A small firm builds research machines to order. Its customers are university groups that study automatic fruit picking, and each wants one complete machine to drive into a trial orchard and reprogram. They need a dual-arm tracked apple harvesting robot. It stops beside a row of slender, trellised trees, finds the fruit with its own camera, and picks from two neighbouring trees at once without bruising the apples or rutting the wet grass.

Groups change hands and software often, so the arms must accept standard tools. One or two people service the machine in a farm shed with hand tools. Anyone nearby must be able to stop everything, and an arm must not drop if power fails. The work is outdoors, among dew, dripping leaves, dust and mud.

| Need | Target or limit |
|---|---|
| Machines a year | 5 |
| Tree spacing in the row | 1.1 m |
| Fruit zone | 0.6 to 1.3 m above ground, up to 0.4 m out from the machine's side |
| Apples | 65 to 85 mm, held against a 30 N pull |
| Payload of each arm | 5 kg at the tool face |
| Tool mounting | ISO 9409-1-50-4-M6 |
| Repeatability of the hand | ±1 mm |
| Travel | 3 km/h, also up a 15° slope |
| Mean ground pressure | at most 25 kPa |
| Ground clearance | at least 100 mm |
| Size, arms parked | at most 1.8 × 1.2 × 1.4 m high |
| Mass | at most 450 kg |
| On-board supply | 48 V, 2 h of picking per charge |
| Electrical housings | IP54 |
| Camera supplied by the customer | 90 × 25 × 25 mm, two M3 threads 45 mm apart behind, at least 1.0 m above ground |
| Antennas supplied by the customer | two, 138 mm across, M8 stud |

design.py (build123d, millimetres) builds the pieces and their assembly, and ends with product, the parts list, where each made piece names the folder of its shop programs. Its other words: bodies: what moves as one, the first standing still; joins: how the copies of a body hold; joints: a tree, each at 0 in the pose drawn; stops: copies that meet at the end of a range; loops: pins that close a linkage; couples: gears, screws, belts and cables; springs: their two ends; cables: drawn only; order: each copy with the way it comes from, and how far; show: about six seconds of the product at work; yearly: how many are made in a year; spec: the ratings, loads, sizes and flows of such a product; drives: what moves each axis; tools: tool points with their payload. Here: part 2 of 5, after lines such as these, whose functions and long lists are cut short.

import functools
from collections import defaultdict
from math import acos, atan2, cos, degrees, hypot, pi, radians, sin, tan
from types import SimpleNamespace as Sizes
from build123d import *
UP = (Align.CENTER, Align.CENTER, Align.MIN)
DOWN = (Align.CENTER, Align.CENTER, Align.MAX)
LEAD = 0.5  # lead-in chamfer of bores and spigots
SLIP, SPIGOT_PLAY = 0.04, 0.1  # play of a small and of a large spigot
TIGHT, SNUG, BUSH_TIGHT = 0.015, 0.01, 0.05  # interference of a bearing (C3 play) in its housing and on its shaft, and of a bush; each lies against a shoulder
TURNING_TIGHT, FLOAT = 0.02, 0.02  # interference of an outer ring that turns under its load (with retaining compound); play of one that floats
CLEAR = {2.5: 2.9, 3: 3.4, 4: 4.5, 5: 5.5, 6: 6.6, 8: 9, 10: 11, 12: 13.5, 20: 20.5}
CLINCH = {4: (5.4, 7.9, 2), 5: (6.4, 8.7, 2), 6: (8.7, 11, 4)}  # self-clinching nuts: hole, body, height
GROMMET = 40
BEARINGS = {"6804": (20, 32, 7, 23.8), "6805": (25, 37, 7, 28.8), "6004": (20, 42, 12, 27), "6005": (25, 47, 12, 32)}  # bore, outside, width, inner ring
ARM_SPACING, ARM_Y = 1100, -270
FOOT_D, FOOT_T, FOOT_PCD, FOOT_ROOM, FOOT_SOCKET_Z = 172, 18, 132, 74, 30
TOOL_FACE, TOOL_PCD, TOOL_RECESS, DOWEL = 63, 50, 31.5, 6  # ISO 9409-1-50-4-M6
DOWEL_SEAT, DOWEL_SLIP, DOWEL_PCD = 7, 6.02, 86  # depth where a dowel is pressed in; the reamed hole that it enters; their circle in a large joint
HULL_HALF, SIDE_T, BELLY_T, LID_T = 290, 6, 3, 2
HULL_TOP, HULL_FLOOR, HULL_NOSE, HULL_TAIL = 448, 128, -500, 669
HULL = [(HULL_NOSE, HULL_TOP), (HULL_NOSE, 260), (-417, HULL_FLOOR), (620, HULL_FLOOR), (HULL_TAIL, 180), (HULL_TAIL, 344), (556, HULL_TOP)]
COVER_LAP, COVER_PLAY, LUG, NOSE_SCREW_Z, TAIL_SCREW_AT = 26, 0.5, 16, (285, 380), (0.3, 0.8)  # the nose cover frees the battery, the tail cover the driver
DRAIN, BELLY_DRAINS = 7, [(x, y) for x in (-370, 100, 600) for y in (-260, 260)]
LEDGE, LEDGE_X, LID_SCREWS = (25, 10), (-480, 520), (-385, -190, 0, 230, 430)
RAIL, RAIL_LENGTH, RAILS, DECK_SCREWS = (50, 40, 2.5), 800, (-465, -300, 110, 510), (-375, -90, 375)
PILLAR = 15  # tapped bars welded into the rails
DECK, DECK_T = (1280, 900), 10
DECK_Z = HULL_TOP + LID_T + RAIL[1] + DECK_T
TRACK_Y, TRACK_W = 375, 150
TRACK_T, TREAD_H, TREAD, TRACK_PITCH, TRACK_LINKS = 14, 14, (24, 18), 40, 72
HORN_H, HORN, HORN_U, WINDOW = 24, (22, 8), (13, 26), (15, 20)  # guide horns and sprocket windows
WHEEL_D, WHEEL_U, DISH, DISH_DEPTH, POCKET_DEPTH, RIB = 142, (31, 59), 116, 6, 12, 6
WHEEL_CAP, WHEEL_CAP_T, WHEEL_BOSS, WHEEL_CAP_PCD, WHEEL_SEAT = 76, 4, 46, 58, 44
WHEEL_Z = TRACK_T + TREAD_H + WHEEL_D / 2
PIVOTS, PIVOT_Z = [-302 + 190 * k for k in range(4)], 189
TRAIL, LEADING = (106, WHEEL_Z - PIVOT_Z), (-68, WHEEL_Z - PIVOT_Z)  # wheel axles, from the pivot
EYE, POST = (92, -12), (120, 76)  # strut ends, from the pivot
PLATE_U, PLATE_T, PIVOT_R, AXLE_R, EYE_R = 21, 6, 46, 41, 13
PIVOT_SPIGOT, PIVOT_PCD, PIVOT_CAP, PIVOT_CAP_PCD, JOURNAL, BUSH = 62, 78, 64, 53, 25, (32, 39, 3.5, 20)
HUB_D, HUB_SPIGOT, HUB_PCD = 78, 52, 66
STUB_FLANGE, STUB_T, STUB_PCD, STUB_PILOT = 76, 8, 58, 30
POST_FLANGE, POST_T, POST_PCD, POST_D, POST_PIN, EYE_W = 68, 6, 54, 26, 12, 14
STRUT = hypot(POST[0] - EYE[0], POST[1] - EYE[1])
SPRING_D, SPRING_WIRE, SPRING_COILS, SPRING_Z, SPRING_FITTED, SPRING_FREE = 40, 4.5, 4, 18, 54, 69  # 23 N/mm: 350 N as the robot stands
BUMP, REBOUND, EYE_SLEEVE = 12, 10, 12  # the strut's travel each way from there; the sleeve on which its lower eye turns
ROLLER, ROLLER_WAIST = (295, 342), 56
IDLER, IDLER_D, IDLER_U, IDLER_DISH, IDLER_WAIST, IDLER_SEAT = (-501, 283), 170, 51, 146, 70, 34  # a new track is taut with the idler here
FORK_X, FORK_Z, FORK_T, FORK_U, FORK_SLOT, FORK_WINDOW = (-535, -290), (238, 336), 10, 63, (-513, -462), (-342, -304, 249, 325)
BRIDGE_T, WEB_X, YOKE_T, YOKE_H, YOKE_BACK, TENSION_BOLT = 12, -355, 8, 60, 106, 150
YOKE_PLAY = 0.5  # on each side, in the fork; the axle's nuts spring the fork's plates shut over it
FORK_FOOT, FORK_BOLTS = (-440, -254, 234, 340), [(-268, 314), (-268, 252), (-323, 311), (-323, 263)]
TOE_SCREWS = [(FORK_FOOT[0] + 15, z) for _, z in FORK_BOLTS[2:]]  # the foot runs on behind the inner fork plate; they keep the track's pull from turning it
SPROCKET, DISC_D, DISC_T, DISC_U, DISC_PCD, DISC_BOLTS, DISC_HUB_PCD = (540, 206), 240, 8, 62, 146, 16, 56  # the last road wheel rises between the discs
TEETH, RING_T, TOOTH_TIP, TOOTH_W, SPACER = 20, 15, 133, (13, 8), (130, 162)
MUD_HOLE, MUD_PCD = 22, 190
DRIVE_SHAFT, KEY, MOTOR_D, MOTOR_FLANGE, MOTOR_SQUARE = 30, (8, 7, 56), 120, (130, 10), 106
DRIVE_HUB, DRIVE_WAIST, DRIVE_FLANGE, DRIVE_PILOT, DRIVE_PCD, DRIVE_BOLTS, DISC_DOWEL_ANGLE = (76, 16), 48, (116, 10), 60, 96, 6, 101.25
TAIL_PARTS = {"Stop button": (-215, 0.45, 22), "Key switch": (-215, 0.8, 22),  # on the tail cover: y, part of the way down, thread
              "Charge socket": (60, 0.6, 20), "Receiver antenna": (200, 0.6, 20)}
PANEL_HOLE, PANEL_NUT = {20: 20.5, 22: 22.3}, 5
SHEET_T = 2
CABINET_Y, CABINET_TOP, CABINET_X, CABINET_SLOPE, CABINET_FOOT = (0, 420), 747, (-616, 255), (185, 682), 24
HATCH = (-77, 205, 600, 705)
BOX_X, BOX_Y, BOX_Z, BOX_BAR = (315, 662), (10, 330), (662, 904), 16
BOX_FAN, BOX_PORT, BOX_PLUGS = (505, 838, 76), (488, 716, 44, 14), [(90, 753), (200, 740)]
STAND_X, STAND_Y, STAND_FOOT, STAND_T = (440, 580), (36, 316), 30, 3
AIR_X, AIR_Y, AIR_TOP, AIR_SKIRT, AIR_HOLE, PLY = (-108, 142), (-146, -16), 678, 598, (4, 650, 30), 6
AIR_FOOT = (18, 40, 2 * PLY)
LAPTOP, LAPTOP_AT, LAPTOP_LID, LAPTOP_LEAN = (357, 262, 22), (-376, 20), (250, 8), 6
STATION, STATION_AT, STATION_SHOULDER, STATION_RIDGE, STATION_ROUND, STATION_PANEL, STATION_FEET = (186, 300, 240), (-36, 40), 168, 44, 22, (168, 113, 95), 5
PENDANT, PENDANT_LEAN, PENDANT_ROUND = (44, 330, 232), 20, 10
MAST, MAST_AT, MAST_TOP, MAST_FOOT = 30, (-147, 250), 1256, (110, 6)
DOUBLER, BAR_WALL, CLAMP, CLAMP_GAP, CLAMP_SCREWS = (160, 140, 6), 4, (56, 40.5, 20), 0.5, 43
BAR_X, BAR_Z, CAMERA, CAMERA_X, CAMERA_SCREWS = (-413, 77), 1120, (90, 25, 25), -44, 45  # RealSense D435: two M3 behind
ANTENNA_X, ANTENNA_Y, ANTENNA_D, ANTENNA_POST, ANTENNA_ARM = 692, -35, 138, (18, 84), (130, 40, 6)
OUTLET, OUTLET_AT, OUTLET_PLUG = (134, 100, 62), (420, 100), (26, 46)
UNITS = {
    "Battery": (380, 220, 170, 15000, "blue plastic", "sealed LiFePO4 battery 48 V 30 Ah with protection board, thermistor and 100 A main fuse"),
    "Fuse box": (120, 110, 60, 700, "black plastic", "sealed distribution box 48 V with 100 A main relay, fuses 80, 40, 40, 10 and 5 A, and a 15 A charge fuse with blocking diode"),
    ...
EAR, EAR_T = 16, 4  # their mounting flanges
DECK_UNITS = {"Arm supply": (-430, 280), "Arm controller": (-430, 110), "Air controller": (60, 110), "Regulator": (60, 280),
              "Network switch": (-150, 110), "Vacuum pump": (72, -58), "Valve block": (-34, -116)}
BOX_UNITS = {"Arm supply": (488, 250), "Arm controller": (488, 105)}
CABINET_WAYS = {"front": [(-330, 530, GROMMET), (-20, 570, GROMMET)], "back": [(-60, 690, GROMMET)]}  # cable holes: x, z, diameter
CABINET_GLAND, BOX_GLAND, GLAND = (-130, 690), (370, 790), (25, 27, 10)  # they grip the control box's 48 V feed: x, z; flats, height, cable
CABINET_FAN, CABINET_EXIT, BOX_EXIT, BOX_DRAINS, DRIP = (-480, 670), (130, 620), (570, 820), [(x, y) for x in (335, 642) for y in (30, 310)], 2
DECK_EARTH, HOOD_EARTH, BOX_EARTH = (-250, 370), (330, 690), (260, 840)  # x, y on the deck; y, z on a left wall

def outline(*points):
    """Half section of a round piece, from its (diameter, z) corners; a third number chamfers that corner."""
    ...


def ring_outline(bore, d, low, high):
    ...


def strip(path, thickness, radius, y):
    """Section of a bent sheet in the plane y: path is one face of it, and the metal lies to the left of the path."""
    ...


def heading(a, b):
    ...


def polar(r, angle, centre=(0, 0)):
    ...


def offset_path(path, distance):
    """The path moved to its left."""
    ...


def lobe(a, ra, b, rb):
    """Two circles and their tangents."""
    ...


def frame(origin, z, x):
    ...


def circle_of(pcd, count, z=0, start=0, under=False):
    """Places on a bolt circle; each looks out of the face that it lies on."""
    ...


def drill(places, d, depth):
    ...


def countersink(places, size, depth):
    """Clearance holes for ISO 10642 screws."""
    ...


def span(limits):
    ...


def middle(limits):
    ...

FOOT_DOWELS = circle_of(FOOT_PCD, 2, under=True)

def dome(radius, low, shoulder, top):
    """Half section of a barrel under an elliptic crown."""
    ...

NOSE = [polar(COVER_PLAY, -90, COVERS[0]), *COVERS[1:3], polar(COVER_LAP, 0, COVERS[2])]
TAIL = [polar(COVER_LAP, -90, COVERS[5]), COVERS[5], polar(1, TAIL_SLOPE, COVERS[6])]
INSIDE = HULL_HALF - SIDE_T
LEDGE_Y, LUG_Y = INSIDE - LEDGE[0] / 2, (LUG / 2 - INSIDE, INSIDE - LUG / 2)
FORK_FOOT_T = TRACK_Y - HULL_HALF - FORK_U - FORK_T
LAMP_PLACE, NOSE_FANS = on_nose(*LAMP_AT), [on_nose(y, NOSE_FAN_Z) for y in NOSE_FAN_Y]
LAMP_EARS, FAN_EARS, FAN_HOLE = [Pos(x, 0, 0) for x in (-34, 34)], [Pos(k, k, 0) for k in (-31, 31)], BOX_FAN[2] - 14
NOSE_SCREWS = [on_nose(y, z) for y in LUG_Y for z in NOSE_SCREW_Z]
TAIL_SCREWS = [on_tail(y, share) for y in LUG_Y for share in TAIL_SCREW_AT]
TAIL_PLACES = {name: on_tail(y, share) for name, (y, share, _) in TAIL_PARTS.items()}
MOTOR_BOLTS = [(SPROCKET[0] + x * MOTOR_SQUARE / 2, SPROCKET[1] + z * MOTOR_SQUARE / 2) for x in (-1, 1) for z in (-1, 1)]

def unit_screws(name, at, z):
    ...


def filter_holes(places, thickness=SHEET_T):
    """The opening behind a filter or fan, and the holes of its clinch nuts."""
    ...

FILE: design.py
def make_nose_cover():
    half = INSIDE - COVER_PLAY
    with BuildPart() as cover:
        extrude(strip(NOSE, SHEET_T, SHEET_T, -half), amount=2 * half, dir=(0, 1, 0))
        drill(NOSE_SCREWS, CLEAR[5], SHEET_T)
        drill([LAMP_PLACE * ear for ear in LAMP_EARS], CLINCH[5][0], SHEET_T)
        drill([LAMP_PLACE], 8.5, SHEET_T)
        filter_holes(NOSE_FANS)
    return cover.part


def make_tail_cover():
    half = INSIDE - COVER_PLAY
    with BuildPart() as cover:
        extrude(strip(TAIL, SHEET_T, SHEET_T, -half), amount=2 * half, dir=(0, 1, 0))
        drill(TAIL_SCREWS, CLEAR[5], SHEET_T)
        for name, (*_, size) in TAIL_PARTS.items():
            drill([TAIL_PLACES[name]], PANEL_HOLE[size], SHEET_T)
    return cover.part


def make_weld_lug():
    with BuildPart() as lug:
        Box(LUG, LUG, LUG, align=DOWN)
        drill([Pos()], 5, LUG)
    return lug.part


def make_hull_ledge():
    with BuildPart() as ledge:
        with Locations((middle(LEDGE_X), 0, 0)):
            Box(span(LEDGE_X), *LEDGE, align=DOWN)
        drill([Pos(x, 0, 0) for x in LID_SCREWS], 8, LEDGE[1])
    return ledge.part


def make_hull_lid():
    with BuildPart() as lid:
        with BuildSketch():
            with Locations((middle((HULL_NOSE, HULL[-1][0])), 0)):
                RectangleRounded(HULL[-1][0] - HULL_NOSE, 2 * HULL_HALF, 3)
            with Locations(*[(x, y) for x in LID_SCREWS for y in (-LEDGE_Y, LEDGE_Y)]):
                Circle(CLEAR[8] / 2, mode=Mode.SUBTRACT)
            with Locations(DECK_WAY):
                Circle(GROMMET / 2, mode=Mode.SUBTRACT)
        extrude(amount=LID_T)
    return lid.part


def make_deck_rail():
    width, height, wall = RAIL
    with BuildPart() as rail:
        with BuildSketch(Plane.XZ):
            RectangleRounded(width, height, 2 * wall)
            RectangleRounded(width - 2 * wall, height - 2 * wall, wall, mode=Mode.SUBTRACT)
        extrude(amount=RAIL_LENGTH / 2, both=True)
        drill([Pos(0, y, height / 2) for y in DECK_SCREWS], PILLAR + 0.5, wall)
    return rail.part


def make_rail_pillar():
    with BuildPart() as pillar:
        Cylinder(PILLAR / 2, RAIL[1] - RAIL[2], align=DOWN)
        drill([Pos()], 6, 16)
    return pillar.part


DECK_WAY = (190, 200)  # 48 V, the chassis' CAN and the stop loop come up into the cabinet
FEET = [Pos(side * ARM_SPACING / 2, ARM_Y, 0) for side in (-1, 1)]
CABINET_SCREWS = [(x, y) for x in (CABINET_X[0] - CABINET_FOOT + 10, CABINET_X[1] + CABINET_FOOT - 10) for y in (CABINET_Y[0] + 40, CABINET_Y[1] - 40)]
STAND_SCREWS = [(x, y) for x in (STAND_X[0] - STAND_FOOT + 11, STAND_X[1] + STAND_FOOT - 11) for y in (STAND_Y[0] + 25, STAND_Y[1] - 25)]
ANTENNA_SCREWS = (ANTENNA_X - 100, ANTENNA_X - 68)
AIR_FEET = [(AIR_X[0] - AIR_FOOT[0] / 2, middle(AIR_Y)), (AIR_X[1] + AIR_FOOT[0] / 2, middle(AIR_Y))]


def make_deck():
    with BuildPart() as deck:
        with BuildSketch():
            RectangleRounded(*DECK, 4)
            with Locations(DECK_WAY):
                Circle(GROMMET / 2, mode=Mode.SUBTRACT)
        extrude(amount=-DECK_T)
        countersink([Pos(x, y, 0) for x in RAILS for y in DECK_SCREWS], 6, DECK_T)
        drill([foot * p for foot in FEET for p in circle_of(FOOT_PCD, 4, 0, 45)], 8, DECK_T)
        drill([foot * Pos(p.position) for foot in FEET for p in FOOT_DOWELS], DOWEL + 0.1, DECK_T)
        drill([Pos(DECK_EARTH), *(Pos(x, y, 0) for x, y in AIR_FEET), *(p for name, at in DECK_UNITS.items() for p in unit_screws(name, at, 0))], 5, DECK_T)
        drill([Pos(x, y, 0) for x, y in CABINET_SCREWS + STAND_SCREWS], 6, DECK_T)
        drill([Pos(side * x, ANTENNA_Y, 0) for side in (-1, 1) for x in ANTENNA_SCREWS], 6, DECK_T)
    return deck.part


# ---- Running gear. Round pieces have z pointing away from the hull, and z = 0 in the middle of the track.
HULL_U = HULL_HALF - TRACK_Y
PLATE_OUT = PLATE_U + PLATE_T
BUSH_U = PLATE_OUT - 3
DISH_U = WHEEL_U[1] - DISH_DEPTH
WHEEL_BORE, WASHER_T = BEARINGS["6004"][1] - TURNING_TIGHT, 3


def stub_flange():
    """Corners of the pilot and flange with which pivot pins and roller stubs stand on the hull."""
    return [(0, HULL_U - 5), (STUB_PILOT, HULL_U - 5, LEAD), (STUB_PILOT, HULL_U), (STUB_FLANGE, HULL_U, LEAD), (STUB_FLANGE, HULL_U + STUB_T, LEAD)]


def make_pivot_pin():
    end = BUSH_U + 0.1
    with BuildPart() as pin:
        revolve(outline(*stub_flange(), (38, HULL_U + STUB_T), (38, -end, LEAD), (JOURNAL - 0.05, -end), (JOURNAL - 0.05, end, LEAD), (0, end)), Axis.Z)
        drill(circle_of(STUB_PCD, 4, HULL_U + STUB_T, 45), CLEAR[6], STUB_T)
        drill([Pos(0, 0, end)], 8, 20)
    return pin.part


def make_roller_stub():
    """The roller's bearings slide on; the end screw clamps their inner rings and the spacer against the shoulder."""
    end = WHEEL_SEAT - 0.5
    with BuildPart() as stub:
        revolve(outline(*stub_flange(), (36, HULL_U + STUB_T), (36, -WHEEL_SEAT - 6, 1), (26, -WHEEL_SEAT - 6), (26, -WHEEL_SEAT), (20 - FLOAT, -WHEEL_SEAT),
                        (20 - FLOAT, end, 1), (0, end)), Axis.Z)
        drill(circle_of(STUB_PCD, 4, HULL_U + STUB_T, 45), CLEAR[6], STUB_T)
        drill([Pos(0, 0, end)], 8, 20)
    return stub.part


def make_roller_spacer():
    """Its belly keeps it in line in the roller until the stub is through."""
    end = WHEEL_SEAT - BEARINGS["6004"][2]
    with BuildPart() as spacer:
        revolve(outline(*both_ends((35.5, end - 2, LEAD), (26, end - 2), (26, end), (20.5, end, LEAD))), Axis.Z)
    return spacer.part


def make_strut_post():
    end = EYE_W / 2 + 0.15
    with BuildPart() as post:
        revolve(outline((0, HULL_U), (POST_FLANGE, HULL_U, LEAD), (POST_FLANGE, HULL_U + POST_T, LEAD), (POST_D, HULL_U + POST_T), (POST_D, -end, 1), (POST_PIN - 0.05, -end),
                        (POST_PIN - 0.05, end, LEAD), (0, end)), Axis.Z)
        drill(circle_of(POST_PCD, 4, HULL_U + POST_T), CLEAR[6], POST_T)
        drill([Pos(0, 0, end)], 6, 16)
    return post.part


def make_arm_plate(axles):
    with BuildPart() as plate:
        with BuildSketch() as shape:
            for axle in axles:
                add(lobe((0, 0), PIVOT_R, axle, AXLE_R))
            add(lobe(TRAIL, AXLE_R - 2, EYE, EYE_R))
            add(lobe((EYE[0] - 40, EYE[1] - 16), EYE_R, EYE, EYE_R))
            fillet([v for v in shape.vertices() if min(hypot(v.X - x, v.Y - y) - r for (x, y), r in [((0, 0), PIVOT_R), (EYE, EYE_R), *((a, AXLE_R) for a in axles)]) > 1], 6)
            Circle(PIVOT_SPIGOT / 2 + 0.1, mode=Mode.SUBTRACT)
            with Locations(*axles):
                Circle(HUB_SPIGOT / 2 + 0.1, mode=Mode.SUBTRACT)
        extrude(amount=PLATE_T)
        drill(circle_of(PIVOT_PCD, 4, PLATE_T, 45), CLEAR[5], PLATE_T)
        drill([Pos(axle) * p for axle in axles for p in circle_of(HUB_PCD, 3, PLATE_T)], CLEAR[5], PLATE_T)
        drill([Pos(*EYE, PLATE_T)], 8.4, PLATE_T)
    return plate.part


def make_swing_plate():
    return make_arm_plate([TRAIL])


def make_rocker_plate():
    return make_arm_plate([TRAIL, LEADING])


def both_ends(*half):
    """Corners of a piece that is the same at both ends, from those of its +z end."""
    return [*half, *((d, -z, *edge) for d, z, *edge in half[::-1])]


def pivot_cap_screws(z):
    return circle_of(PIVOT_CAP_PCD, 4, z, 15)


def make_pivot_hub():
    bore, collar, collar_t, _ = BUSH
    with BuildPart() as hub:
        revolve(outline(*both_ends((2 * PIVOT_R - 2, PLATE_U, LEAD), (PIVOT_SPIGOT, PLATE_U), (PIVOT_SPIGOT, PLATE_OUT, LEAD), (collar + 2, PLATE_OUT), (collar + 2, BUSH_U - collar_t),
                                   (bore - BUSH_TIGHT, BUSH_U - collar_t, LEAD))), Axis.Z)
        drill(circle_of(PIVOT_PCD, 4, PLATE_U, 45) + circle_of(PIVOT_PCD, 4, -PLATE_U, 45, under=True), 5, 14)
        drill(pivot_cap_screws(PLATE_OUT), 4, 12)
    return hub.part


def make_pivot_bush():
    bore, collar, collar_t, length = BUSH
    with BuildPart() as bush:
        revolve(outline((JOURNAL, collar_t - length, 0.6), (bore, collar_t - length, 0.6), (bore, 0), (collar, 0), (collar, collar_t, 0.6), (JOURNAL, collar_t, 0.6)), Axis.Z)
    return bush.part


def make_pivot_cap():
    with BuildPart() as cap:
        revolve(outline((0, 5.5), (BUSH[1], 5.5), (BUSH[1], 0), (PIVOT_CAP, 0), (PIVOT_CAP, 8, 1), (0, 8)), Axis.Z)
        drill(pivot_cap_screws(8), CLEAR[4], 8)
    return cap.part


def make_wheel_hub():
    _, outside, width, _ = BEARINGS["6004"]
    with BuildPart() as hub:
        revolve(outline(*both_ends((HUB_D, PLATE_U, LEAD), (HUB_SPIGOT, PLATE_U), (HUB_SPIGOT, PLATE_OUT, LEAD), (outside - TIGHT, PLATE_OUT, LEAD), (outside - TIGHT, PLATE_OUT - width),
                                   (outside - 5, PLATE_OUT - width))), Axis.Z)
        drill(circle_of(HUB_PCD, 3, PLATE_U) + circle_of(HUB_PCD, 3, -PLATE_U, under=True), 5, 14)
    return hub.part


def make_wheel_axle():
    bore, _, width, _ = BEARINGS["6004"]
    end = WHEEL_SEAT - 0.5
    with BuildPart() as axle:
        revolve(outline(*both_ends((25, PLATE_OUT - width), (bore + SNUG, PLATE_OUT - width), (bore + SNUG, PLATE_OUT), (bore - SLIP, PLATE_OUT + 1), (bore - SLIP, end, LEAD), (0, end))), Axis.Z)
        drill([Pos(0, 0, end), Pos(0, 0, -end) * Rot(180, 0, 0)], 8, 20)
    return axle.part


def wheel_face():
    """Corners of the rim and dish that road wheels and return rollers show."""
    return [(WHEEL_D, WHEEL_U[0], 2), (WHEEL_D, WHEEL_U[1], 3), (DISH, WHEEL_U[1], 1.5), (DISH, DISH_U), (WHEEL_BORE, DISH_U, LEAD)]


def wheel_pockets():
    """Three pockets between hub and rim, which leave three ribs."""
    with BuildSketch(Plane.XY.offset(DISH_U)) as pockets:
        Circle(DISH / 2 - 1)
        Circle(WHEEL_CAP / 2 + 1, mode=Mode.SUBTRACT)
        with PolarLocations(DISH / 2 - 10, 3):
            Rectangle(40, RIB, mode=Mode.SUBTRACT)
        fillet(pockets.vertices(), 5.5)
    return pockets.sketch


def make_road_wheel():
    with BuildPart() as wheel:
        revolve(outline((20, PLATE_OUT, LEAD), (26, PLATE_OUT), (26, WHEEL_U[0]), *wheel_face(), (WHEEL_BORE, WHEEL_SEAT), (20, WHEEL_SEAT)), Axis.Z)
        extrude(wheel_pockets(), amount=-POCKET_DEPTH, mode=Mode.SUBTRACT)
        drill(circle_of(WHEEL_CAP_PCD, 3, DISH_U), 5, 16)
    return wheel.part


def make_return_roller():
    seat = WHEEL_SEAT - BEARINGS["6004"][2]
    with BuildPart() as roller:
        revolve(outline((37, -seat), (WHEEL_BORE, -seat), (WHEEL_BORE, -WHEEL_U[1], LEAD), (WHEEL_D, -WHEEL_U[1], 3), (WHEEL_D, -WHEEL_U[0]), (ROLLER_WAIST, -WHEEL_U[0]), (ROLLER_WAIST, WHEEL_U[0]),
                        (WHEEL_D, WHEEL_U[0]), *wheel_face()[1:], (WHEEL_BORE, seat), (37, seat)), Axis.Z)
        extrude(wheel_pockets(), amount=-POCKET_DEPTH, mode=Mode.SUBTRACT)
        drill(circle_of(WHEEL_CAP_PCD, 3, DISH_U), 5, 16)
    return roller.part


def make_wheel_cap():
    with BuildPart() as cap:
        revolve(outline((0, -1), (41.8, -1), (41.8, 0), (WHEEL_CAP, 0), (WHEEL_CAP, WHEEL_CAP_T, 1), (WHEEL_BOSS, WHEEL_CAP_T), (WHEEL_BOSS, WHEEL_CAP_T + 5, 2), (0, WHEEL_CAP_T + 5)), Axis.Z)
        drill(circle_of(WHEEL_CAP_PCD, 3, WHEEL_CAP_T), CLEAR[5], WHEEL_CAP_T)
    return cap.part


DAMPER_GUIDE, PISTON = 8, (16, 6)
DAMPER_ROOM = SPRING_Z + BUMP + DAMPER_GUIDE


def make_damper_rod():
    """z runs from the lower eye to the upper. The eye turns on a sleeve, with play at its ends."""
    (piston, thick), low = PISTON, DAMPER_ROOM + REBOUND
    with BuildPart() as rod:
        revolve(outline((0, 5), (12, 5), (14, SPRING_Z - 4), (SPRING_D + 1, SPRING_Z - 3), (SPRING_D + 1, SPRING_Z), (8, SPRING_Z), (8, low), (piston, low),
                        (piston, low + thick), (0, low + thick)), Axis.Z)
        with Locations(Rot(90, 0, 0)):
            Cylinder(10, EYE_W)
            Cylinder(8, 2 * PLATE_U - 1)
            Cylinder(EYE_SLEEVE / 2 + 0.03, 2 * PLATE_U, mode=Mode.SUBTRACT)
    return rod.part


def make_damper_body():
    low, top, bore, end = SPRING_Z + BUMP, SPRING_Z + SPRING_FITTED + 6, PISTON[0] + 0.1, DAMPER_ROOM + REBOUND + PISTON[1] + BUMP + 2
    with BuildPart() as body:
        revolve(outline((8.1, low), (26, low, 1), (26, top, 1), (13, top), (13, STRUT - 7), (0, STRUT - 7), (0, end), (bore, end), (bore, DAMPER_ROOM), (8.1, DAMPER_ROOM)), Axis.Z)
        with Locations(Pos(0, 0, STRUT) * Rot(90, 0, 0)):
            Cylinder(10, EYE_W)
            Cylinder(POST_PIN / 2, EYE_W, mode=Mode.SUBTRACT)
    return body.part


def make_damper_collar():
    with BuildPart() as collar:
        revolve(outline((26, 0), (SPRING_D + 1, 0), (SPRING_D + 1, 3), (32, 6), (26, 6)), Axis.Z)
    return collar.part


def make_strut_spring(wire=SPRING_WIRE):
    with BuildPart() as spring:
        revolve(ring_outline(SPRING_D - 2 * wire, SPRING_D, 0, SPRING_FITTED), Axis.Z)
    return spring.part


def make_idler():
    _, outside, width, _ = BEARINGS["6005"]
    with BuildPart() as idler:
        revolve(outline(*both_ends((IDLER_WAIST, WHEEL_U[0]), (IDLER_D, WHEEL_U[0]), (IDLER_D, IDLER_U, 3), (IDLER_DISH, IDLER_U, 1.5), (IDLER_DISH, IDLER_SEAT + width),
                                   (outside - TURNING_TIGHT, IDLER_SEAT + width, LEAD), (outside - TURNING_TIGHT, IDLER_SEAT), (outside - 5, IDLER_SEAT))), Axis.Z)
    return idler.part


YOKE_U, IDLER_OUT = FORK_U - YOKE_PLAY, IDLER_SEAT + BEARINGS["6005"][2]
IDLER_END = YOKE_U - YOKE_T - YOKE_PLAY / 2


def make_idler_spindle():
    """It ends short of its spacers, so that the nuts clamp the bearings' inner rings against its shoulders."""
    with BuildPart() as spindle:
        revolve(outline(*both_ends((31, IDLER_SEAT), (25 + SNUG, IDLER_SEAT), (25 + SNUG, IDLER_END - 0.5, LEAD), (CLEAR[20], IDLER_END - 0.5))), Axis.Z)
    return spindle.part


def make_idler_spacer():
    length = IDLER_END - IDLER_OUT
    with BuildPart() as spacer:
        revolve(outline((25.1, 0, 0.3), (31.5, 0), (31.5, 2), (40, 2, LEAD), (40, length, LEAD), (25.1, length, 0.3)), Axis.Z)
    return spacer.part


YOKE = [(-22, -YOKE_U), (YOKE_BACK, -YOKE_U), (YOKE_BACK, YOKE_U), (-22, YOKE_U)]


def make_tension_yoke():
    """Its back bears 7 kN from the bolt; the track is set with 2 kN."""
    with BuildPart() as yoke:
        extrude(strip(YOKE, YOKE_T, YOKE_T, -YOKE_H / 2), amount=YOKE_H, dir=(0, 1, 0))
        drill([Pos(0, 0, FORK_U)], CLEAR[20], 2 * FORK_U)
    return yoke.part


def make_fork_plate():
    (tip, root), (low, high), (x0, x1, z0, z1) = FORK_X, FORK_Z, FORK_WINDOW
    with BuildPart() as plate:
        with BuildSketch() as shape:
            Polygon((tip + 20, low), (root, low), (root, high), (tip + 20, high), (tip, IDLER[1]), align=None)
            fillet(shape.vertices().filter_by_position(Axis.X, tip - 1, tip + 21), 6)
            with Locations((middle(FORK_SLOT), IDLER[1])):
                SlotCenterToCenter(span(FORK_SLOT), CLEAR[20], mode=Mode.SUBTRACT)
            with Locations(((x0 + x1) / 2, (z0 + z1) / 2)):
                RectangleRounded(x1 - x0, z1 - z0, 3, mode=Mode.SUBTRACT)
        extrude(amount=FORK_T)
    return plate.part


def make_cross_plate(across, hole):
    """Its x runs out from the hull, its y up from the idler's axle."""
    with BuildPart() as plate:
        with Locations((middle(across), middle(FORK_Z) - IDLER[1], 0)):
            Box(span(across), span(FORK_Z), BRIDGE_T, align=UP)
        drill([Pos(0, 0, BRIDGE_T)], hole, BRIDGE_T)
    return plate.part


def make_fork_bridge():
    return make_cross_plate((HULL_U + FORK_FOOT_T, FORK_U + FORK_T), 12)


def make_fork_web():
    return make_cross_plate((-FORK_U, FORK_U), CLEAR[12])


def make_fork_foot():
    """The inner fork plate is welded to it only as far as the web, so that the plate can still spring shut."""
    x0, x1, z0, z1 = FORK_FOOT
    with BuildPart() as foot:
        with BuildSketch():
            with Locations(((x0 + x1) / 2, (z0 + z1) / 2)):
                RectangleRounded(x1 - x0, z1 - z0, 5)
            with Locations(*FORK_BOLTS):
                Circle(CLEAR[8] / 2, mode=Mode.SUBTRACT)
        extrude(amount=FORK_FOOT_T)
        drill([Pos(*at, FORK_FOOT_T) for at in TOE_SCREWS], 8, FORK_FOOT_T)
    return foot.part


def disc_dowels(z, under=False):
    return circle_of(DISC_PCD, 2, z, DISC_DOWEL_ANGLE, under)


def make_outer_disc():
    """The end of the gear motor's shaft centres it."""
    with BuildPart() as disc:
        revolve(ring_outline(DRIVE_SHAFT + 0.2, DISC_D, 0, DISC_T), Axis.Z)
        drill(circle_of(DISC_PCD, DISC_BOLTS, DISC_T), CLEAR[6], DISC_T)
        drill(circle_of(DISC_HUB_PCD, 4, DISC_T), CLEAR[8], DISC_T)
    return disc.part


def make_inner_disc():
    with BuildPart() as disc:
        revolve(ring_outline(SPACER[0], DISC_D, 0, DISC_T), Axis.Z)
        drill(circle_of(DISC_PCD, DISC_BOLTS, DISC_T), 6, DISC_T)
        drill(disc_dowels(DISC_T), DOWEL + 0.1, DISC_T)
    return disc.part


def make_sprocket_ring():
    """Bolted straight to the hub's flange, on its pilot; the discs only carry the track's edges."""
    (root, tip), seat = TOOTH_W, DISC_D / 2
    with BuildPart() as ring:
        with BuildSketch():
            Circle(seat)
            with PolarLocations(0, TEETH):
                Polygon((seat - 2, -root / 2), (seat + 4, -root / 2), (TOOTH_TIP, -tip / 2), (TOOTH_TIP, tip / 2), (seat + 4, root / 2), (seat - 2, root / 2), align=None)
            Circle(DRIVE_PILOT / 2, mode=Mode.SUBTRACT)
            with PolarLocations(MUD_PCD / 2, DISC_BOLTS):
                Circle(MUD_HOLE / 2, mode=Mode.SUBTRACT)
        extrude(amount=RING_T)
        drill(circle_of(DISC_PCD, DISC_BOLTS, RING_T), CLEAR[6], RING_T)
        drill(circle_of(DRIVE_PCD, DRIVE_BOLTS, RING_T), CLEAR[8], RING_T)
        drill(disc_dowels(RING_T), DOWEL + 0.1, RING_T)
    return ring.part


SPACER_LENGTH = DISC_U - RING_T / 2
SPACER_DOWELS = (disc_dowels(0, under=True), disc_dowels(SPACER_LENGTH))

def make_sprocket_spacer():
    with BuildPart() as spacer:
        revolve(outline((SPACER[0], 0, LEAD), (SPACER[1], 0, LEAD), (SPACER[1], SPACER_LENGTH, LEAD), (SPACER[0], SPACER_LENGTH, LEAD)), Axis.Z)
        drill(circle_of(DISC_PCD, DISC_BOLTS, SPACER_LENGTH), CLEAR[6], SPACER_LENGTH)
        drill([p for end in SPACER_DOWELS for p in end], DOWEL, DOWEL_SEAT)
    return spacer.part


def make_sprocket_hub():
    (d, end), (flange, thick), face, pilot = DRIVE_HUB, DRIVE_FLANGE, RING_T / 2, DRIVE_PILOT - 0.2
    with BuildPart() as hub:
        revolve(outline((DRIVE_SHAFT, -face, 1), (pilot, -face, 1), (pilot, face), (flange, face, LEAD), (flange, face + thick), (DRIVE_WAIST, face + thick), (DRIVE_WAIST, DISC_U - end),
                        (d, DISC_U - end), (d, DISC_U, LEAD), (DRIVE_SHAFT, DISC_U, LEAD)), Axis.Z)
        with Locations((0, 0, DISC_U)):
            Box(DRIVE_SHAFT / 2 + 3.3, KEY[0], DISC_U + face, align=(Align.MIN, Align.CENTER, Align.MAX), mode=Mode.SUBTRACT)  # DIN 6885
        drill(circle_of(DISC_HUB_PCD, 4, DISC_U, 45), 8, end)
        drill(circle_of(DRIVE_PCD, DRIVE_BOLTS, face, -45, under=True), 8, thick)
    return hub.part


def make_drive_key():
    with BuildPart() as key:
        with BuildSketch(Plane.YZ.offset(DRIVE_SHAFT / 2 - 4)):
            SlotOverall(KEY[2], KEY[0], rotation=90)
        extrude(amount=KEY[1])
    return key.part


KEY_U, NOSE_U, SHAFT_END = SPACER_LENGTH / 2, -RING_T / 2 - 6, DISC_U + DISC_T - 1
MOTOR_THREADS = [Pos(x - SPROCKET[0], z - SPROCKET[1], HULL_U + MOTOR_FLANGE[1]) for x, z in MOTOR_BOLTS]


def make_gear_motor():
    side, thick = MOTOR_FLANGE
    with BuildPart() as motor:
        revolve(outline((0, HULL_U - 275), (92, HULL_U - 275, 4), (92, HULL_U - 240), (110, HULL_U - 240, 3), (110, HULL_U - 105), (MOTOR_D, HULL_U - 105, 2), (MOTOR_D, HULL_U + thick),
                        (80, HULL_U + thick), (70, NOSE_U), (36.1, NOSE_U), (36.1, HULL_U), (0, HULL_U)), Axis.Z)
        with BuildSketch(Plane.XY.offset(HULL_U)):
            RectangleRounded(side, side, 12)
            Circle(30, mode=Mode.SUBTRACT)
        extrude(amount=thick)
        drill(MOTOR_THREADS, 8, thick)
    return motor.part


def make_gear_motor_shaft():
    shoulder, d = -RING_T / 2, DRIVE_SHAFT - 0.02
    with BuildPart() as shaft:
        revolve(outline((0, HULL_U + 0.1), (36, HULL_U + 0.1), (36, shoulder), (d, shoulder), (d, SHAFT_END, 1), (0, SHAFT_END)), Axis.Z)
        with Locations((0, 0, KEY_U)):
            add(make_drive_key(), mode=Mode.SUBTRACT)
        drill([Pos(0, 0, SHAFT_END)], 10, 26)
    return shaft.part


# The wheels that the track bends round, anticlockwise: centre and radius
LOOP = [((PIVOTS[0] + LEADING[0], WHEEL_Z), WHEEL_D / 2), ((PIVOTS[-1] + TRAIL[0], WHEEL_Z), WHEEL_D / 2), (SPROCKET, DISC_D / 2), (ROLLER, WHEEL_D / 2), (IDLER, IDLER_D / 2)]
LEAVES = [heading(a, b) - degrees(acos((ra - rb) / hypot(b[0] - a[0], b[1] - a[1]))) for (a, ra), (b, rb) in zip(LOOP, LOOP[1:] + LOOP[:1])]
WRAPS = [(LEAVES[k - 1], (LEAVES[k] - LEAVES[k - 1]) % 360) for k in range(len(LOOP))]
TOOTH_PHASE = WRAPS[2][0] + WRAPS[2][1] / 2
CORD = TEETH * TRACK_PITCH / (2 * pi) - DISC_D / 2  # the steel cord lies on the sprocket's pitch circle


def track_line(out):
    """The loop at a distance outside the wheels, starting in the middle of the sprocket's wrap."""
    (centre, r), (start, wrap) = LOOP[2], WRAPS[2]
    arcs = [(centre, r, TOOTH_PHASE, wrap / 2), *((*LOOP[k], *WRAPS[k]) for k in (3, 4, 0, 1)), (centre, r, start, wrap / 2)]
    points = [[polar(r + out, a + w * t, c) for t in (0, 0.5, 1)] for c, r, a, w in arcs]
    edges = [Edge.make_three_point_arc(*points[0])]
    for before, arc in zip(points, points[1:]):
        edges += [Edge.make_line(before[2], arc[0]), Edge.make_three_point_arc(*arc)]
    return Wire(edges)


def make_track():
    cord, inner, outer = track_line(CORD), CORD, CORD - TRACK_T
    along = lambda shift: [Pos(cord @ t) * Rot(0, 0, heading((0, 0), tuple(cord % t))) for t in ((k + shift) / TRACK_LINKS for k in range(TRACK_LINKS))]
    with BuildPart() as track:
        with BuildSketch():
            add(Face(track_line(TRACK_T), [track_line(0)]))
            with Locations(*along(0.5)):
                Polygon((-TREAD[0] / 2, outer + 2), (-TREAD[1] / 2, outer - TREAD_H), (TREAD[1] / 2, outer - TREAD_H), (TREAD[0] / 2, outer + 2), align=None)
        extrude(amount=TRACK_W / 2, both=True)
        with BuildSketch(Plane.XY.offset(HORN_U[0]), Plane.XY.offset(-HORN_U[1])):
            with Locations(*along(0.5)):
                Polygon((-HORN[0] / 2, inner - 2), (HORN[0] / 2, inner - 2), (HORN[1] / 2, inner + HORN_H), (-HORN[1] / 2, inner + HORN_H), align=None)
        extrude(amount=span(HORN_U))
        with Locations(*along(0)):
            Box(WINDOW[0], TRACK_T + 3, WINDOW[1], mode=Mode.SUBTRACT)
    return track.part


def make_lamp():
    with BuildPart() as lamp:
        with BuildSketch():
            RectangleRounded(52, 48, 6)
        extrude(amount=42)
        fillet(lamp.faces().sort_by(Axis.Z)[-1].edges(), 3)
        Box(80, 20, EAR_T, align=UP)
        drill([ear * Pos(0, 0, EAR_T) for ear in LAMP_EARS], CLEAR[5], EAR_T)
    return lamp.part


def make_stop_button():
    with BuildPart() as button:
        revolve(outline((0, -45), (21, -45), (21, -16), (22, -16), (22, 0), (30, 0), (30, 12, 1), (22, 12), (22, 19), (40, 21), (40, 31, 4), (0, 33)), Axis.Z)
    return button.part


def make_key_switch():
    with BuildPart() as switch:
        revolve(outline((0, -45), (21, -45), (21, -16), (22, -16), (22, 0), (30, 0), (30, 9, 1), (19, 9), (19, 11), (0, 11)), Axis.Z)
        with Locations((0, 0, 11)):
            Box(2, 9, 8, align=DOWN, mode=Mode.SUBTRACT)
    return switch.part


def make_panel_part(d, height):
    """A socket or antenna on an M20 x 1.5 neck."""
    with BuildPart() as part:
        revolve(outline((0, -14), (20, -14, LEAD), (20, 0), (d, 0), (d, height, 3), (0, height)), Axis.Z)
    return part.part


def make_cable_gland():
    flats, height, cord = GLAND
    with BuildPart() as gland:
        add(make_panel_part(flats - 1, height))
        with BuildSketch(Plane.XY, Plane.XY.offset(height / 3)):
            RegularPolygon(flats / 2, 6, major_radius=False)
        extrude(amount=height / 4)
        Cylinder(cord / 2, 2 * height, mode=Mode.SUBTRACT)
    return gland.part


# ---- Cabinet, control box, air box and mast
HOOD = [(CABINET_X[1] + CABINET_FOOT, DECK_Z + SHEET_T), (CABINET_X[1], DECK_Z + SHEET_T), (CABINET_X[1], CABINET_SLOPE[1]), (CABINET_SLOPE[0], CABINET_TOP),
        (CABINET_X[0], CABINET_TOP), (CABINET_X[0], DECK_Z + SHEET_T), (CABINET_X[0] - CABINET_FOOT, DECK_Z + SHEET_T)]
HATCH_SCREWS = [(x, z) for x in (HATCH[0] + 10, HATCH[1] - 10) for z in (HATCH[2] + 10, HATCH[3] - 10)]
MAST_SCREWS = [(MAST_AT[0], MAST_AT[1] + y * (MAST_FOOT[0] / 2 - 14)) for y in (-1, 1)]
NOSE_STOP = frame((CABINET_X[0], 200, 630), (-1, 0, 0), (0, 1, 0))  # a stop button on the cabinet's end above the nose
CABINET_LUGS = [*((x, z) for x in (CABINET_X[0] + SHEET_T + LUG / 2, CABINET_X[1] - SHEET_T - LUG / 2) for z in (DECK_Z + 30, CABINET_SLOPE[1] - 20)),
                (middle(CABINET_X), CABINET_TOP - SHEET_T - LUG / 2)]  # they hold the back, which comes off
BOX_CORNERS = [(x, z) for x in (BOX_X[0] + SHEET_T + BOX_BAR / 2, BOX_X[1] - SHEET_T - BOX_BAR / 2) for z in (BOX_Z[0] + 26, BOX_Z[1] - SHEET_T - BOX_BAR / 2)]
BOX_LUG = (BOX_X[0] + 112, BOX_Z[0] + SHEET_T + LUG / 2)
BOX_SCREWS = {"front": [*BOX_CORNERS, BOX_LUG], "back": BOX_CORNERS}
BOX_TRAY = [(BOX_X[0], BOX_Z[1] - SHEET_T), (BOX_X[0], BOX_Z[0]), (BOX_X[1], BOX_Z[0]), (BOX_X[1], BOX_Z[1] - SHEET_T)]
BOX_DEPTH = span(BOX_Y) - 2 * SHEET_T
TOP_ROWS = (-120, 120)
TOP_SCREWS = [Pos(x - middle(BOX_X), y, 0) for x, _ in BOX_CORNERS[::2] for y in TOP_ROWS]
OUTLET_SCREWS = [Pos(x, y, 0) * Rot(180, 0, 0) for x in (-50, 50) for y in (-35, 35)]  # from below, into the outlet box
BOX_FIXINGS = [(x, middle(STAND_Y)) for x in (STAND_X[0] + 25, STAND_X[1] - 25)]
BOX_WAY = (middle(BOX_X) - 60, 790, GROMMET)  # in the back cover: x, z, diameter
PLUG_PLACES = [frame((BOX_X[1], y, z), (1, 0, 0), (0, 1, 0)) for y, z in BOX_PLUGS]
LEG = [(STAND_X[1] + STAND_FOOT, DECK_Z + STAND_T), (STAND_X[1], DECK_Z + STAND_T), (STAND_X[1], BOX_Z[0]), (STAND_X[1] - 45, BOX_Z[0])]


def make_cabinet_hood():
    with BuildPart() as hood:
        extrude(strip(HOOD, SHEET_T, SHEET_T, CABINET_Y[0]), amount=span(CABINET_Y), dir=(0, 1, 0))
        drill([Pos(x, y, DECK_Z + SHEET_T) for x, y in CABINET_SCREWS], CLEAR[6], SHEET_T)
        drill([Pos(x, y, CABINET_TOP) for x, y in MAST_SCREWS], CLEAR[5], SHEET_T)
        drill([NOSE_STOP], PANEL_HOLE[22], SHEET_T)
    return hood.part


def make_cabinet_wall(which):
    play = COVER_PLAY if which == "back" else 0
    inner = offset_path(HOOD[1:-1], SHEET_T + play)
    with BuildPart() as wall:
        with BuildSketch() as shape:
            Polygon((inner[0][0], DECK_Z + play), *inner[1:-1], (inner[-1][0], DECK_Z + play), align=None)
            fillet(shape.vertices().filter_by_position(Axis.Y, DECK_Z + 1, CABINET_TOP), SHEET_T + 1)
            for x, z, d in CABINET_WAYS[which]:
                with Locations((x, z)):
                    Circle(d / 2, mode=Mode.SUBTRACT)
            if which == "front":
                with Locations((middle(HATCH[:2]), middle(HATCH[2:]))):
                    RectangleRounded(span(HATCH[:2]) - 40, span(HATCH[2:]) - 24, 6, mode=Mode.SUBTRACT)
        extrude(amount=SHEET_T)
        if which == "front":
            drill([Pos(x, z, SHEET_T) for x, z in HATCH_SCREWS], CLINCH[4][0], SHEET_T)
        else:
            drill([Pos(x, z, SHEET_T) for x, z in CABINET_LUGS], CLEAR[5], SHEET_T)
            drill([Pos(*CABINET_GLAND, SHEET_T)], PANEL_HOLE[20], SHEET_T)
            filter_holes([Pos(*at, SHEET_T) * Rot(0, 0, 90) for at in (CABINET_FAN, CABINET_EXIT)])
    return wall.part


def make_cabinet_front():
    return make_cabinet_wall("front")


def make_cabinet_back():
    return make_cabinet_wall("back")


def make_cabinet_hatch():
    with BuildPart() as hatch:
        with BuildSketch():
            with Locations((middle(HATCH[:2]), middle(HATCH[2:]))):
                RectangleRounded(span(HATCH[:2]), span(HATCH[2:]), 3)
        extrude(amount=SHEET_T)
        drill([Pos(x, z, SHEET_T) for x, z in HATCH_SCREWS], CLEAR[4], SHEET_T)
    return hatch.part


def make_box_leg():
    with BuildPart() as leg:
        extrude(strip(LEG, STAND_T, STAND_T, STAND_Y[0]), amount=span(STAND_Y), dir=(0, 1, 0))
        drill([Pos(x, y, DECK_Z + STAND_T) for x, y in STAND_SCREWS[2:]], CLEAR[6], STAND_T)
        drill([Pos(*BOX_FIXINGS[1], BOX_Z[0])], CLINCH[6][0], STAND_T)
    return leg.part


def make_box_tray():
    floor = BOX_Z[0] + SHEET_T
    with BuildPart() as tray:
        extrude(strip(BOX_TRAY, SHEET_T, SHEET_T, BOX_Y[0] + SHEET_T), amount=BOX_DEPTH, dir=(0, 1, 0))
        drill([Pos(x, y, floor) for x, y in BOX_FIXINGS], CLEAR[6], SHEET_T)
        drill([p for name, at in BOX_UNITS.items() for p in unit_screws(name, at, floor)], CLINCH[5][0], SHEET_T)
        drill(PLUG_PLACES, PANEL_HOLE[20], SHEET_T)
        drill([Pos(*at, floor) for at in BOX_DRAINS], DRAIN, SHEET_T)
    return tray.part


def make_box_top():
    """It laps over walls and covers, so that no seam looks up."""
    with BuildPart() as top:
        Box(span(BOX_X) + 2 * DRIP, span(BOX_Y) + 2 * DRIP, SHEET_T, align=DOWN)
        drill(TOP_SCREWS, CLEAR[4], SHEET_T)
        drill([Pos(OUTLET_AT[0] - middle(BOX_X), OUTLET_AT[1] - middle(BOX_Y), 0) * Pos(p.position) for p in OUTLET_SCREWS], CLEAR[4], SHEET_T)
    return top.part


def make_box_bar():
    with BuildPart() as bar:
        Box(BOX_BAR, BOX_BAR, BOX_DEPTH, align=UP)
        drill([Pos(0, 0, BOX_DEPTH), Rot(180, 0, 0)], 5, 14)
        drill([Pos(0, BOX_BAR / 2, BOX_DEPTH / 2 + y) * Rot(-90, 0, 0) for y in TOP_ROWS], 4, BOX_BAR)
    return bar.part


def make_box_cover(which):
    with BuildPart() as cover:
        with BuildSketch():
            with Locations((middle(BOX_X), BOX_Z[0])):
                RectangleRounded(span(BOX_X), span(BOX_Z) - SHEET_T - COVER_PLAY, 2, align=(Align.CENTER, Align.MIN))
            if which == "front":
                with Locations(BOX_PORT[:2]):
                    RectangleRounded(*BOX_PORT[2:], 2, mode=Mode.SUBTRACT)
            else:
                with Locations(BOX_WAY[:2]):
                    Circle(BOX_WAY[2] / 2, mode=Mode.SUBTRACT)
                with Locations(BOX_GLAND):
                    Circle(PANEL_HOLE[20] / 2, mode=Mode.SUBTRACT)
        extrude(amount=SHEET_T)
        drill([Pos(x, z, SHEET_T) for x, z in BOX_SCREWS[which]], CLEAR[5], SHEET_T)
        filter_holes([Pos(*BOX_FAN[:2], SHEET_T) if which == "front" else Pos(*BOX_EXIT, SHEET_T) * Rot(0, 0, 90)])
    return cover.part


def make_box_front():
    return make_box_cover("front")


def make_box_back():
    return make_box_cover("back")


def make_filter(depth):
    """Louvres over a filter mat; behind the sheet stands a fan, or only a collar."""
    side = BOX_FAN[2]
    with BuildPart() as grille:
        with BuildSketch():
            RectangleRounded(side, side, 4)
        extrude(amount=8)
        Cylinder(side / 2 - 8, depth, align=DOWN)
        with Locations((0, 0, 8)), GridLocations(0, 8, 1, 6):
            Box(side - 26, 4, 5, align=DOWN, mode=Mode.SUBTRACT)
        drill([ear * Pos(0, 0, 8) for ear in FAN_EARS], CLEAR[4], 8)
    return grille.part


def make_port_plug():
    width, height = BOX_PORT[2:]
    with BuildPart() as plug:
        for z, rim in ((-SHEET_T, 4), (0, 0), (SHEET_T, 4)):
            with BuildSketch(Plane.XY.offset(z)):
                RectangleRounded(width + rim, height + rim, 2)
            extrude(amount=SHEET_T)
    return plug.part


TAG_T, TAG_END = 0.8, (18, 0, 2.5)


def make_earth_tag():
    with BuildPart() as tag:
        with BuildSketch():
            add(lobe((0, 0), 4.75, (9, 0), 1.7))
            Circle(5.3 / 2, mode=Mode.SUBTRACT)
        extrude(amount=TAG_T)
        with Locations(Pos(TAG_END) * Rot(0, 90, 0)):
            Cylinder(2.4, 10.5, align=DOWN)
    return tag.part


def make_unit(name):
    """An electrical unit in its case, on two mounting flanges."""
    length, width, height = UNITS[name][:3]
    with BuildPart() as unit:
        Box(length, width, height, align=UP)
        chamfer(unit.faces().sort_by(Axis.Z)[-1].edges(), 2)
        Box(length + 2 * EAR, width, EAR_T, align=UP)
        drill(unit_screws(name, (0, 0), EAR_T), CLEAR[5], EAR_T)
    return unit.part


AIR_HEIGHT = AIR_TOP - PLY - DECK_Z
AIR_TENONS = (AIR_HEIGHT / 4, 3 * AIR_HEIGHT / 4)


def make_air_box_wall(hole):
    with BuildPart() as side:
        with BuildSketch():
            with Locations((middle(AIR_X), DECK_Z)):
                Rectangle(span(AIR_X), AIR_HEIGHT, align=(Align.CENTER, Align.MIN))
            with Locations(*[(x, DECK_Z + z) for x in AIR_X for z in AIR_TENONS]):
                Rectangle(2 * PLY, 40.2, mode=Mode.SUBTRACT)
            with Locations(hole[:2]):
                Circle(hole[2] / 2, mode=Mode.SUBTRACT)
        extrude(amount=PLY)
    return side.part


def make_air_box_front():
    return make_air_box_wall(AIR_HOLE)


def make_air_box_back():
    return make_air_box_wall(CABINET_WAYS["front"][1])


def make_air_box_end():
    with BuildPart() as end:
        with BuildSketch():
            Rectangle(span(AIR_Y) - 2 * PLY, AIR_HEIGHT, align=(Align.CENTER, Align.MIN))
            with Locations(*[(0, z) for z in AIR_TENONS]):
                Rectangle(span(AIR_Y), 40)
        extrude(amount=PLY)
    return end.part


def make_air_box_foot():
    """Glued outside an end, it takes the screw that holds the box to the deck."""
    with BuildPart() as foot:
        Box(*AIR_FOOT, align=UP)
        drill([Pos(0, 0, AIR_FOOT[2])], CLEAR[5], AIR_FOOT[2])
    return foot.part


def make_air_box_lid():
    with BuildPart() as lid:
        with BuildSketch():
            Rectangle(span(AIR_X), span(AIR_Y))
            with GridLocations(span(AIR_X) / 2, 0, 2, 1):
                Rectangle(50, span(AIR_Y) + PLY * 2)
        extrude(amount=PLY)
    return lid.part


def make_air_box_skirt():
    with BuildPart() as skirt:
        with BuildSketch():
            with Locations((middle(AIR_X), AIR_SKIRT)):
                Rectangle(span(AIR_X), AIR_TOP - AIR_SKIRT, align=(Align.CENTER, Align.MIN))
            with Locations((middle(AIR_X), AIR_TOP)), GridLocations(span(AIR_X) / 2, 0, 2, 1):
                Rectangle(50.2, 2 * PLY, mode=Mode.SUBTRACT)
            with Locations(AIR_HOLE[:2]):
                Circle(AIR_HOLE[2] / 2, mode=Mode.SUBTRACT)
        extrude(amount=PLY)
    return skirt.part


def make_tilt_sensor():
    with BuildPart() as sensor:
        Box(24, 24, 22, align=UP)
        fillet(sensor.edges().filter_by(Axis.Z), 3)
        chamfer(sensor.faces().sort_by(Axis.Z)[-1].edges(), 1)
    return sensor.part


MAST_LENGTH = MAST_TOP - CABINET_TOP - MAST_FOOT[1]
SLOT, SLOT_LIP, SLOT_ROOM, SLOT_DEPTH = 8.2, 2.2, 16.5, 9  # 30 x 30 profile, slot 8


def mast_section():
    edge = MAST / 2
    with BuildSketch() as section:
        RectangleRounded(MAST, MAST, 2)
        with PolarLocations(0, 4):
            Polygon((edge + 1, -SLOT / 2), (edge + 1, SLOT / 2), (edge - SLOT_LIP, SLOT / 2), (edge - SLOT_LIP, SLOT_ROOM / 2), (edge - 4.5, SLOT_ROOM / 2), (edge - SLOT_DEPTH + 0.5, SLOT / 2),
                    (edge - SLOT_DEPTH + 0.5, -SLOT / 2), (edge - 4.5, -SLOT_ROOM / 2), (edge - SLOT_LIP, -SLOT_ROOM / 2), (edge - SLOT_LIP, -SLOT / 2), align=None, mode=Mode.SUBTRACT)
        Circle(6.8 / 2, mode=Mode.SUBTRACT)
    return section.sketch


def make_mast():
    with BuildPart() as mast:
        extrude(mast_section(), amount=MAST_LENGTH)
        drill([Rot(180, 0, 0)], 8, 22)
    return mast.part


def make_mast_foot():
    length, thick = MAST_FOOT
    with BuildPart() as foot:
        with BuildSketch():
            RectangleRounded(MAST, length, 4)
        extrude(amount=thick)
        drill([Pos(0, y - MAST_AT[1], thick) for _, y in MAST_SCREWS], CLEAR[5], thick)
        countersink([Rot(180, 0, 0)], 8, thick)
    return foot.part


def make_mast_doubler():
    """Welded under the hood, it spreads a push on the mast."""
    length, width, thick = DOUBLER
    with BuildPart() as plate:
        with BuildSketch():
            RectangleRounded(length, width, 20)
        extrude(amount=thick)
        drill([Pos(0, y - MAST_AT[1], thick) for _, y in MAST_SCREWS], 5, thick)
    return plate.part


CLAMP_BACK = CLAMP_GAP + CLAMP[1] - MAST / 2
CLAMP_HOLES = [frame((x * CLAMP_SCREWS / 2, CLAMP_BACK, 0), (0, 1, 0), (1, 0, 0)) for x in (-1, 1)]


def make_mast_clamp():
    """A saddle round the mast; its legs stop short of the crossbar, so that its screws squeeze the mast between the two."""
    width, depth, height = CLAMP
    with BuildPart() as clamp:
        with BuildSketch():
            with Locations((0, CLAMP_BACK - depth / 2)):
                RectangleRounded(width, depth, 1)
            with Locations((0, -MAST / 2)):
                RectangleRounded(MAST + 0.4, 2 * MAST, 1.5, mode=Mode.SUBTRACT)
        extrude(amount=height / 2, both=True)
        drill(CLAMP_HOLES, CLEAR[4], depth)
    return clamp.part


BAR_Y = MAST_AT[1] - MAST
BRACKET_T, BRACKET_WALL = 4, 3


def make_crossbar():
    with BuildPart() as bar:
        with BuildSketch(Plane.YZ.offset(BAR_X[0])):
            RectangleRounded(MAST, MAST, BAR_WALL + 1)
            RectangleRounded(MAST - 2 * BAR_WALL, MAST - 2 * BAR_WALL, 1, mode=Mode.SUBTRACT)
        extrude(amount=span(BAR_X))
        drill([Pos(MAST_AT[0] + x * CLAMP_SCREWS / 2, MAST / 2, 0) * Rot(-90, 0, 0) for x in (-1, 1)], 4, BAR_WALL)
        drill([Pos(CAMERA_X + x * CAMERA_SCREWS / 2, -MAST / 2, -4) * Rot(90, 0, 0) for x in (-1, 1)], 4, BAR_WALL)
    return bar.part


CAMERA_Z = MAST / 2 + 9 + CAMERA[2] / 2  # above the crossbar's axis
CAMERA_BACK = 6


def make_camera_bracket():
    """Two legs on the crossbar's face, a shelf over it and a wall behind the camera."""
    edge = MAST / 2
    with BuildPart() as bracket:
        with BuildSketch(Plane.YZ):
            Polygon((-edge - BRACKET_T, -12), (-edge, -12), (-edge, edge), (CAMERA_BACK + BRACKET_WALL, edge), (CAMERA_BACK + BRACKET_WALL, CAMERA_Z + 7), (CAMERA_BACK, CAMERA_Z + 7),
                    (CAMERA_BACK, edge + 8.5), (-edge - BRACKET_T, edge + 8.5), align=None)
        extrude(amount=36, both=True)
        with Locations((0, -edge, edge)):
            Box(14, 2 * BRACKET_T + 2, MAST, align=DOWN, mode=Mode.SUBTRACT)
        for x in (-CAMERA_SCREWS / 2, CAMERA_SCREWS / 2):
            drill([Pos(x, -edge - BRACKET_T, -4) * Rot(90, 0, 0)], CLEAR[4], BRACKET_T)
            drill([Pos(x, CAMERA_BACK + BRACKET_WALL, CAMERA_Z) * Rot(-90, 0, 0)], CLEAR[3], BRACKET_WALL)
    return bracket.part


def make_camera():
    """z = 0 is its back; it looks along +z."""
    width, height, depth = CAMERA
    with BuildPart() as camera:
        with BuildSketch():
            SlotOverall(width, height)
        extrude(amount=depth)
        fillet(camera.faces().sort_by(Axis.Z)[0].edges(), 2)
        with BuildSketch(Plane.XY.offset(depth)):
            SlotOverall(width - 5, height - 5)
        extrude(amount=-1.5, mode=Mode.SUBTRACT)
        drill([Pos(x * CAMERA_SCREWS / 2, 0, 0) * Rot(180, 0, 0) for x in (-1, 1)], 3, 5)
        with Locations(Pos(-width / 2 + 2, 0, depth / 2) * Rot(0, -90, 0)):
            Cylinder(4.5, 22, align=UP)  # USB plug
    return camera.part


def make_camera_glass():
    width, height, depth = CAMERA
    with BuildPart() as glass:
        with BuildSketch(Plane.XY.offset(depth - 1.5)):
            SlotOverall(width - 5, height - 5)
        extrude(amount=1.5)
        for x, d in ((-32, 9), (-12, 11), (18, 9), (33, 8)):  # imagers and projector
            drill([Pos(x, 0, depth)], d, 0.8)
    return glass.part


def make_antenna_arm():
    length, width, thick = ANTENNA_ARM
    with BuildPart() as arm:
        with BuildSketch():
            with Locations((width / 2 - length / 2, 0)):
                RectangleRounded(length, width, 8)
        extrude(amount=thick)
        drill([Pos(x - ANTENNA_X, 0, thick) for x in ANTENNA_SCREWS], CLEAR[6], thick)
        drill([Pos(0, 0, thick)], CLEAR[8], thick)
    return arm.part


def make_antenna_post():
    d, length = ANTENNA_POST
    with BuildPart() as post:
        revolve(outline((0, 0), (d, 0, LEAD), (d, length, LEAD), (0, length)), Axis.Z)
        drill([Pos(0, 0, length), Rot(180, 0, 0)], 8, 20)
    return post.part


def make_antenna_base():
    with BuildPart() as base:
        revolve(outline((0, -12), (8, -12, LEAD), (8, 0), (34, 0), (40, 5), (ANTENNA_D - 16, 30), (ANTENNA_D - 2, 33), (ANTENNA_D - 2, 36), (0, 36)), Axis.Z)
    return base.part


def make_antenna_seal():
    with BuildPart() as seal:
        revolve(ring_outline(ANTENNA_D - 10, ANTENNA_D, 35.7, 39.3), Axis.Z)
    return seal.part


def make_antenna_dome():
    with BuildPart() as radome:
        revolve(dome(ANTENNA_D / 2 - 1, 39, 40, 59), Axis.Z)
    return radome.part


def make_laptop():
    """Open, with its hinge toward -y."""
    (width, depth, base), (height, lid) = LAPTOP, LAPTOP_LID
    with BuildPart() as laptop:
        with BuildSketch():
            RectangleRounded(width, depth, 6, align=(Align.CENTER, Align.MIN))
        extrude(amount=base)
        chamfer(laptop.faces().sort_by(Axis.Z)[0].edges(), 4)
        with Locations((0, 0, 12)), GridLocations(width - 120, 0, 2, 1):
            Box(84, 12, 8, mode=Mode.SUBTRACT)  # air outlets
        with Locations((0, 115, base)):
            Box(width - 40, 110, 2, mode=Mode.SUBTRACT)  # keyboard
        with Locations((0, 215, base)):
            Box(110, 65, 1, mode=Mode.SUBTRACT)  # touch pad
        screen = Plane(Pos(0, 40, base - 2) * Rot(90 + LAPTOP_LEAN, 0, 0))
        with BuildSketch(screen):
            RectangleRounded(width, height, 6, align=(Align.CENTER, Align.MIN))
        extrude(amount=lid)
        with Locations(screen.location * Pos(0, height / 2 + 8, 0)):
            Box(width - 14, height - 40, 1, mode=Mode.SUBTRACT)
    return laptop.part


def make_power_station():
    """Its end panels look along y; the ridge is its handle."""
    (width, depth, height), shoulder = STATION, STATION_SHOULDER
    with BuildPart() as station:
        with BuildSketch(Plane.XZ) as end:
            Polygon((-width / 2, STATION_FEET), (width / 2, STATION_FEET), (width / 2, shoulder), (STATION_RIDGE / 2, height), (-STATION_RIDGE / 2, height), (-width / 2, shoulder), align=None)
            fillet(end.vertices(), STATION_ROUND)
        extrude(amount=depth / 2, both=True)
        fillet([e for f in station.faces().filter_by(Axis.Y) for e in f.edges()], 8)
        for side in (-1, 1):
            split(bisect_by=Plane(Pos(0, side * depth / 2, shoulder - 4) * Rot(-side * 65, 0, 0)), keep=Keep.BOTTOM)
        with BuildSketch(Plane.YZ):
            with Locations((0, height - 38)):
                SlotOverall(170, 34)
        extrude(amount=width, both=True, mode=Mode.SUBTRACT)
        with Locations(*[Pos(0, side * depth / 2, shoulder - 4) * Rot(-side * 65, 0, 0) for side in (-1, 1)]):
            Box(1, 2 * height, 2, mode=Mode.SUBTRACT)  # seam of its two shells
        with GridLocations(width - 84, depth - 80, 2, 2):
            Box(40, 30, STATION_FEET, align=UP)
    return station.part


def make_station_panel():
    width, height, _ = STATION_PANEL
    with BuildPart() as panel:
        with BuildSketch():
            RectangleRounded(width, height, 14)
        extrude(amount=4)
        chamfer(panel.faces().sort_by(Axis.Z)[-1].edges(), 1.5)
        with Locations((0, -19, 4)), GridLocations(0, 10, 1, 5):
            Box(width - 16, 2.5, 2, mode=Mode.SUBTRACT)  # ribs
        with Locations((-2, 25, 4)), GridLocations(23, 9, 4, 4):
            Box(19, 4.5, 10, mode=Mode.SUBTRACT)  # vents
        drill([Pos(x * 55, y * 47, 4) for x in (-1, 1) for y in (-1, 1)], 8, 3)  # wells of its screws
    return panel.part


def make_pendant():
    """x = 0 is its back, z = 0 its lower edge."""
    thick, width, height = PENDANT
    with BuildPart() as pendant:
        Box(thick, width, height, align=(Align.MIN, Align.MIN, Align.MIN))
        fillet(pendant.edges(), PENDANT_ROUND)
        with Locations(*[(thick / 2, y, z) for y in (0, width) for z in (70, 105, 140)]):
            Box(thick + 2, 12, 16, mode=Mode.SUBTRACT)  # finger grips
    return pendant.part


def make_pendant_face():
    thick, width, height = PENDANT
    with BuildPart() as face:
        with BuildSketch(Plane.YZ.offset(thick)):
            with Locations((width / 2, height / 2)):
                RectangleRounded(width - 8, height - 8, 14)
        extrude(amount=14)
        chamfer(face.faces().sort_by(Axis.X)[-1].edges(), 3)
        with Locations((thick + 14, width / 2 + 22, height / 2)):
            Box(2, width - 90, height - 50, mode=Mode.SUBTRACT)  # screen
    return face.part


def make_mushroom():
    with BuildPart() as button:
        revolve(outline((0, 0), (26, 0), (26, 6), (16, 6), (16, 11), (29, 12), (29, 21, 3), (0, 22)), Axis.Z)
    return button.part


def make_outlet_box():
    length, width, height = OUTLET
    with BuildPart() as box:
        Box(length, width, height - 10, align=UP)
        fillet(box.edges().filter_by(Axis.Z), 8)
        with Locations((-length / 4, -width / 2, height / 2)), GridLocations(14, 0, 2, 1):
            Box(3, 6, 22, mode=Mode.SUBTRACT)
        drill(OUTLET_SCREWS, 4, 8)
    return box.part
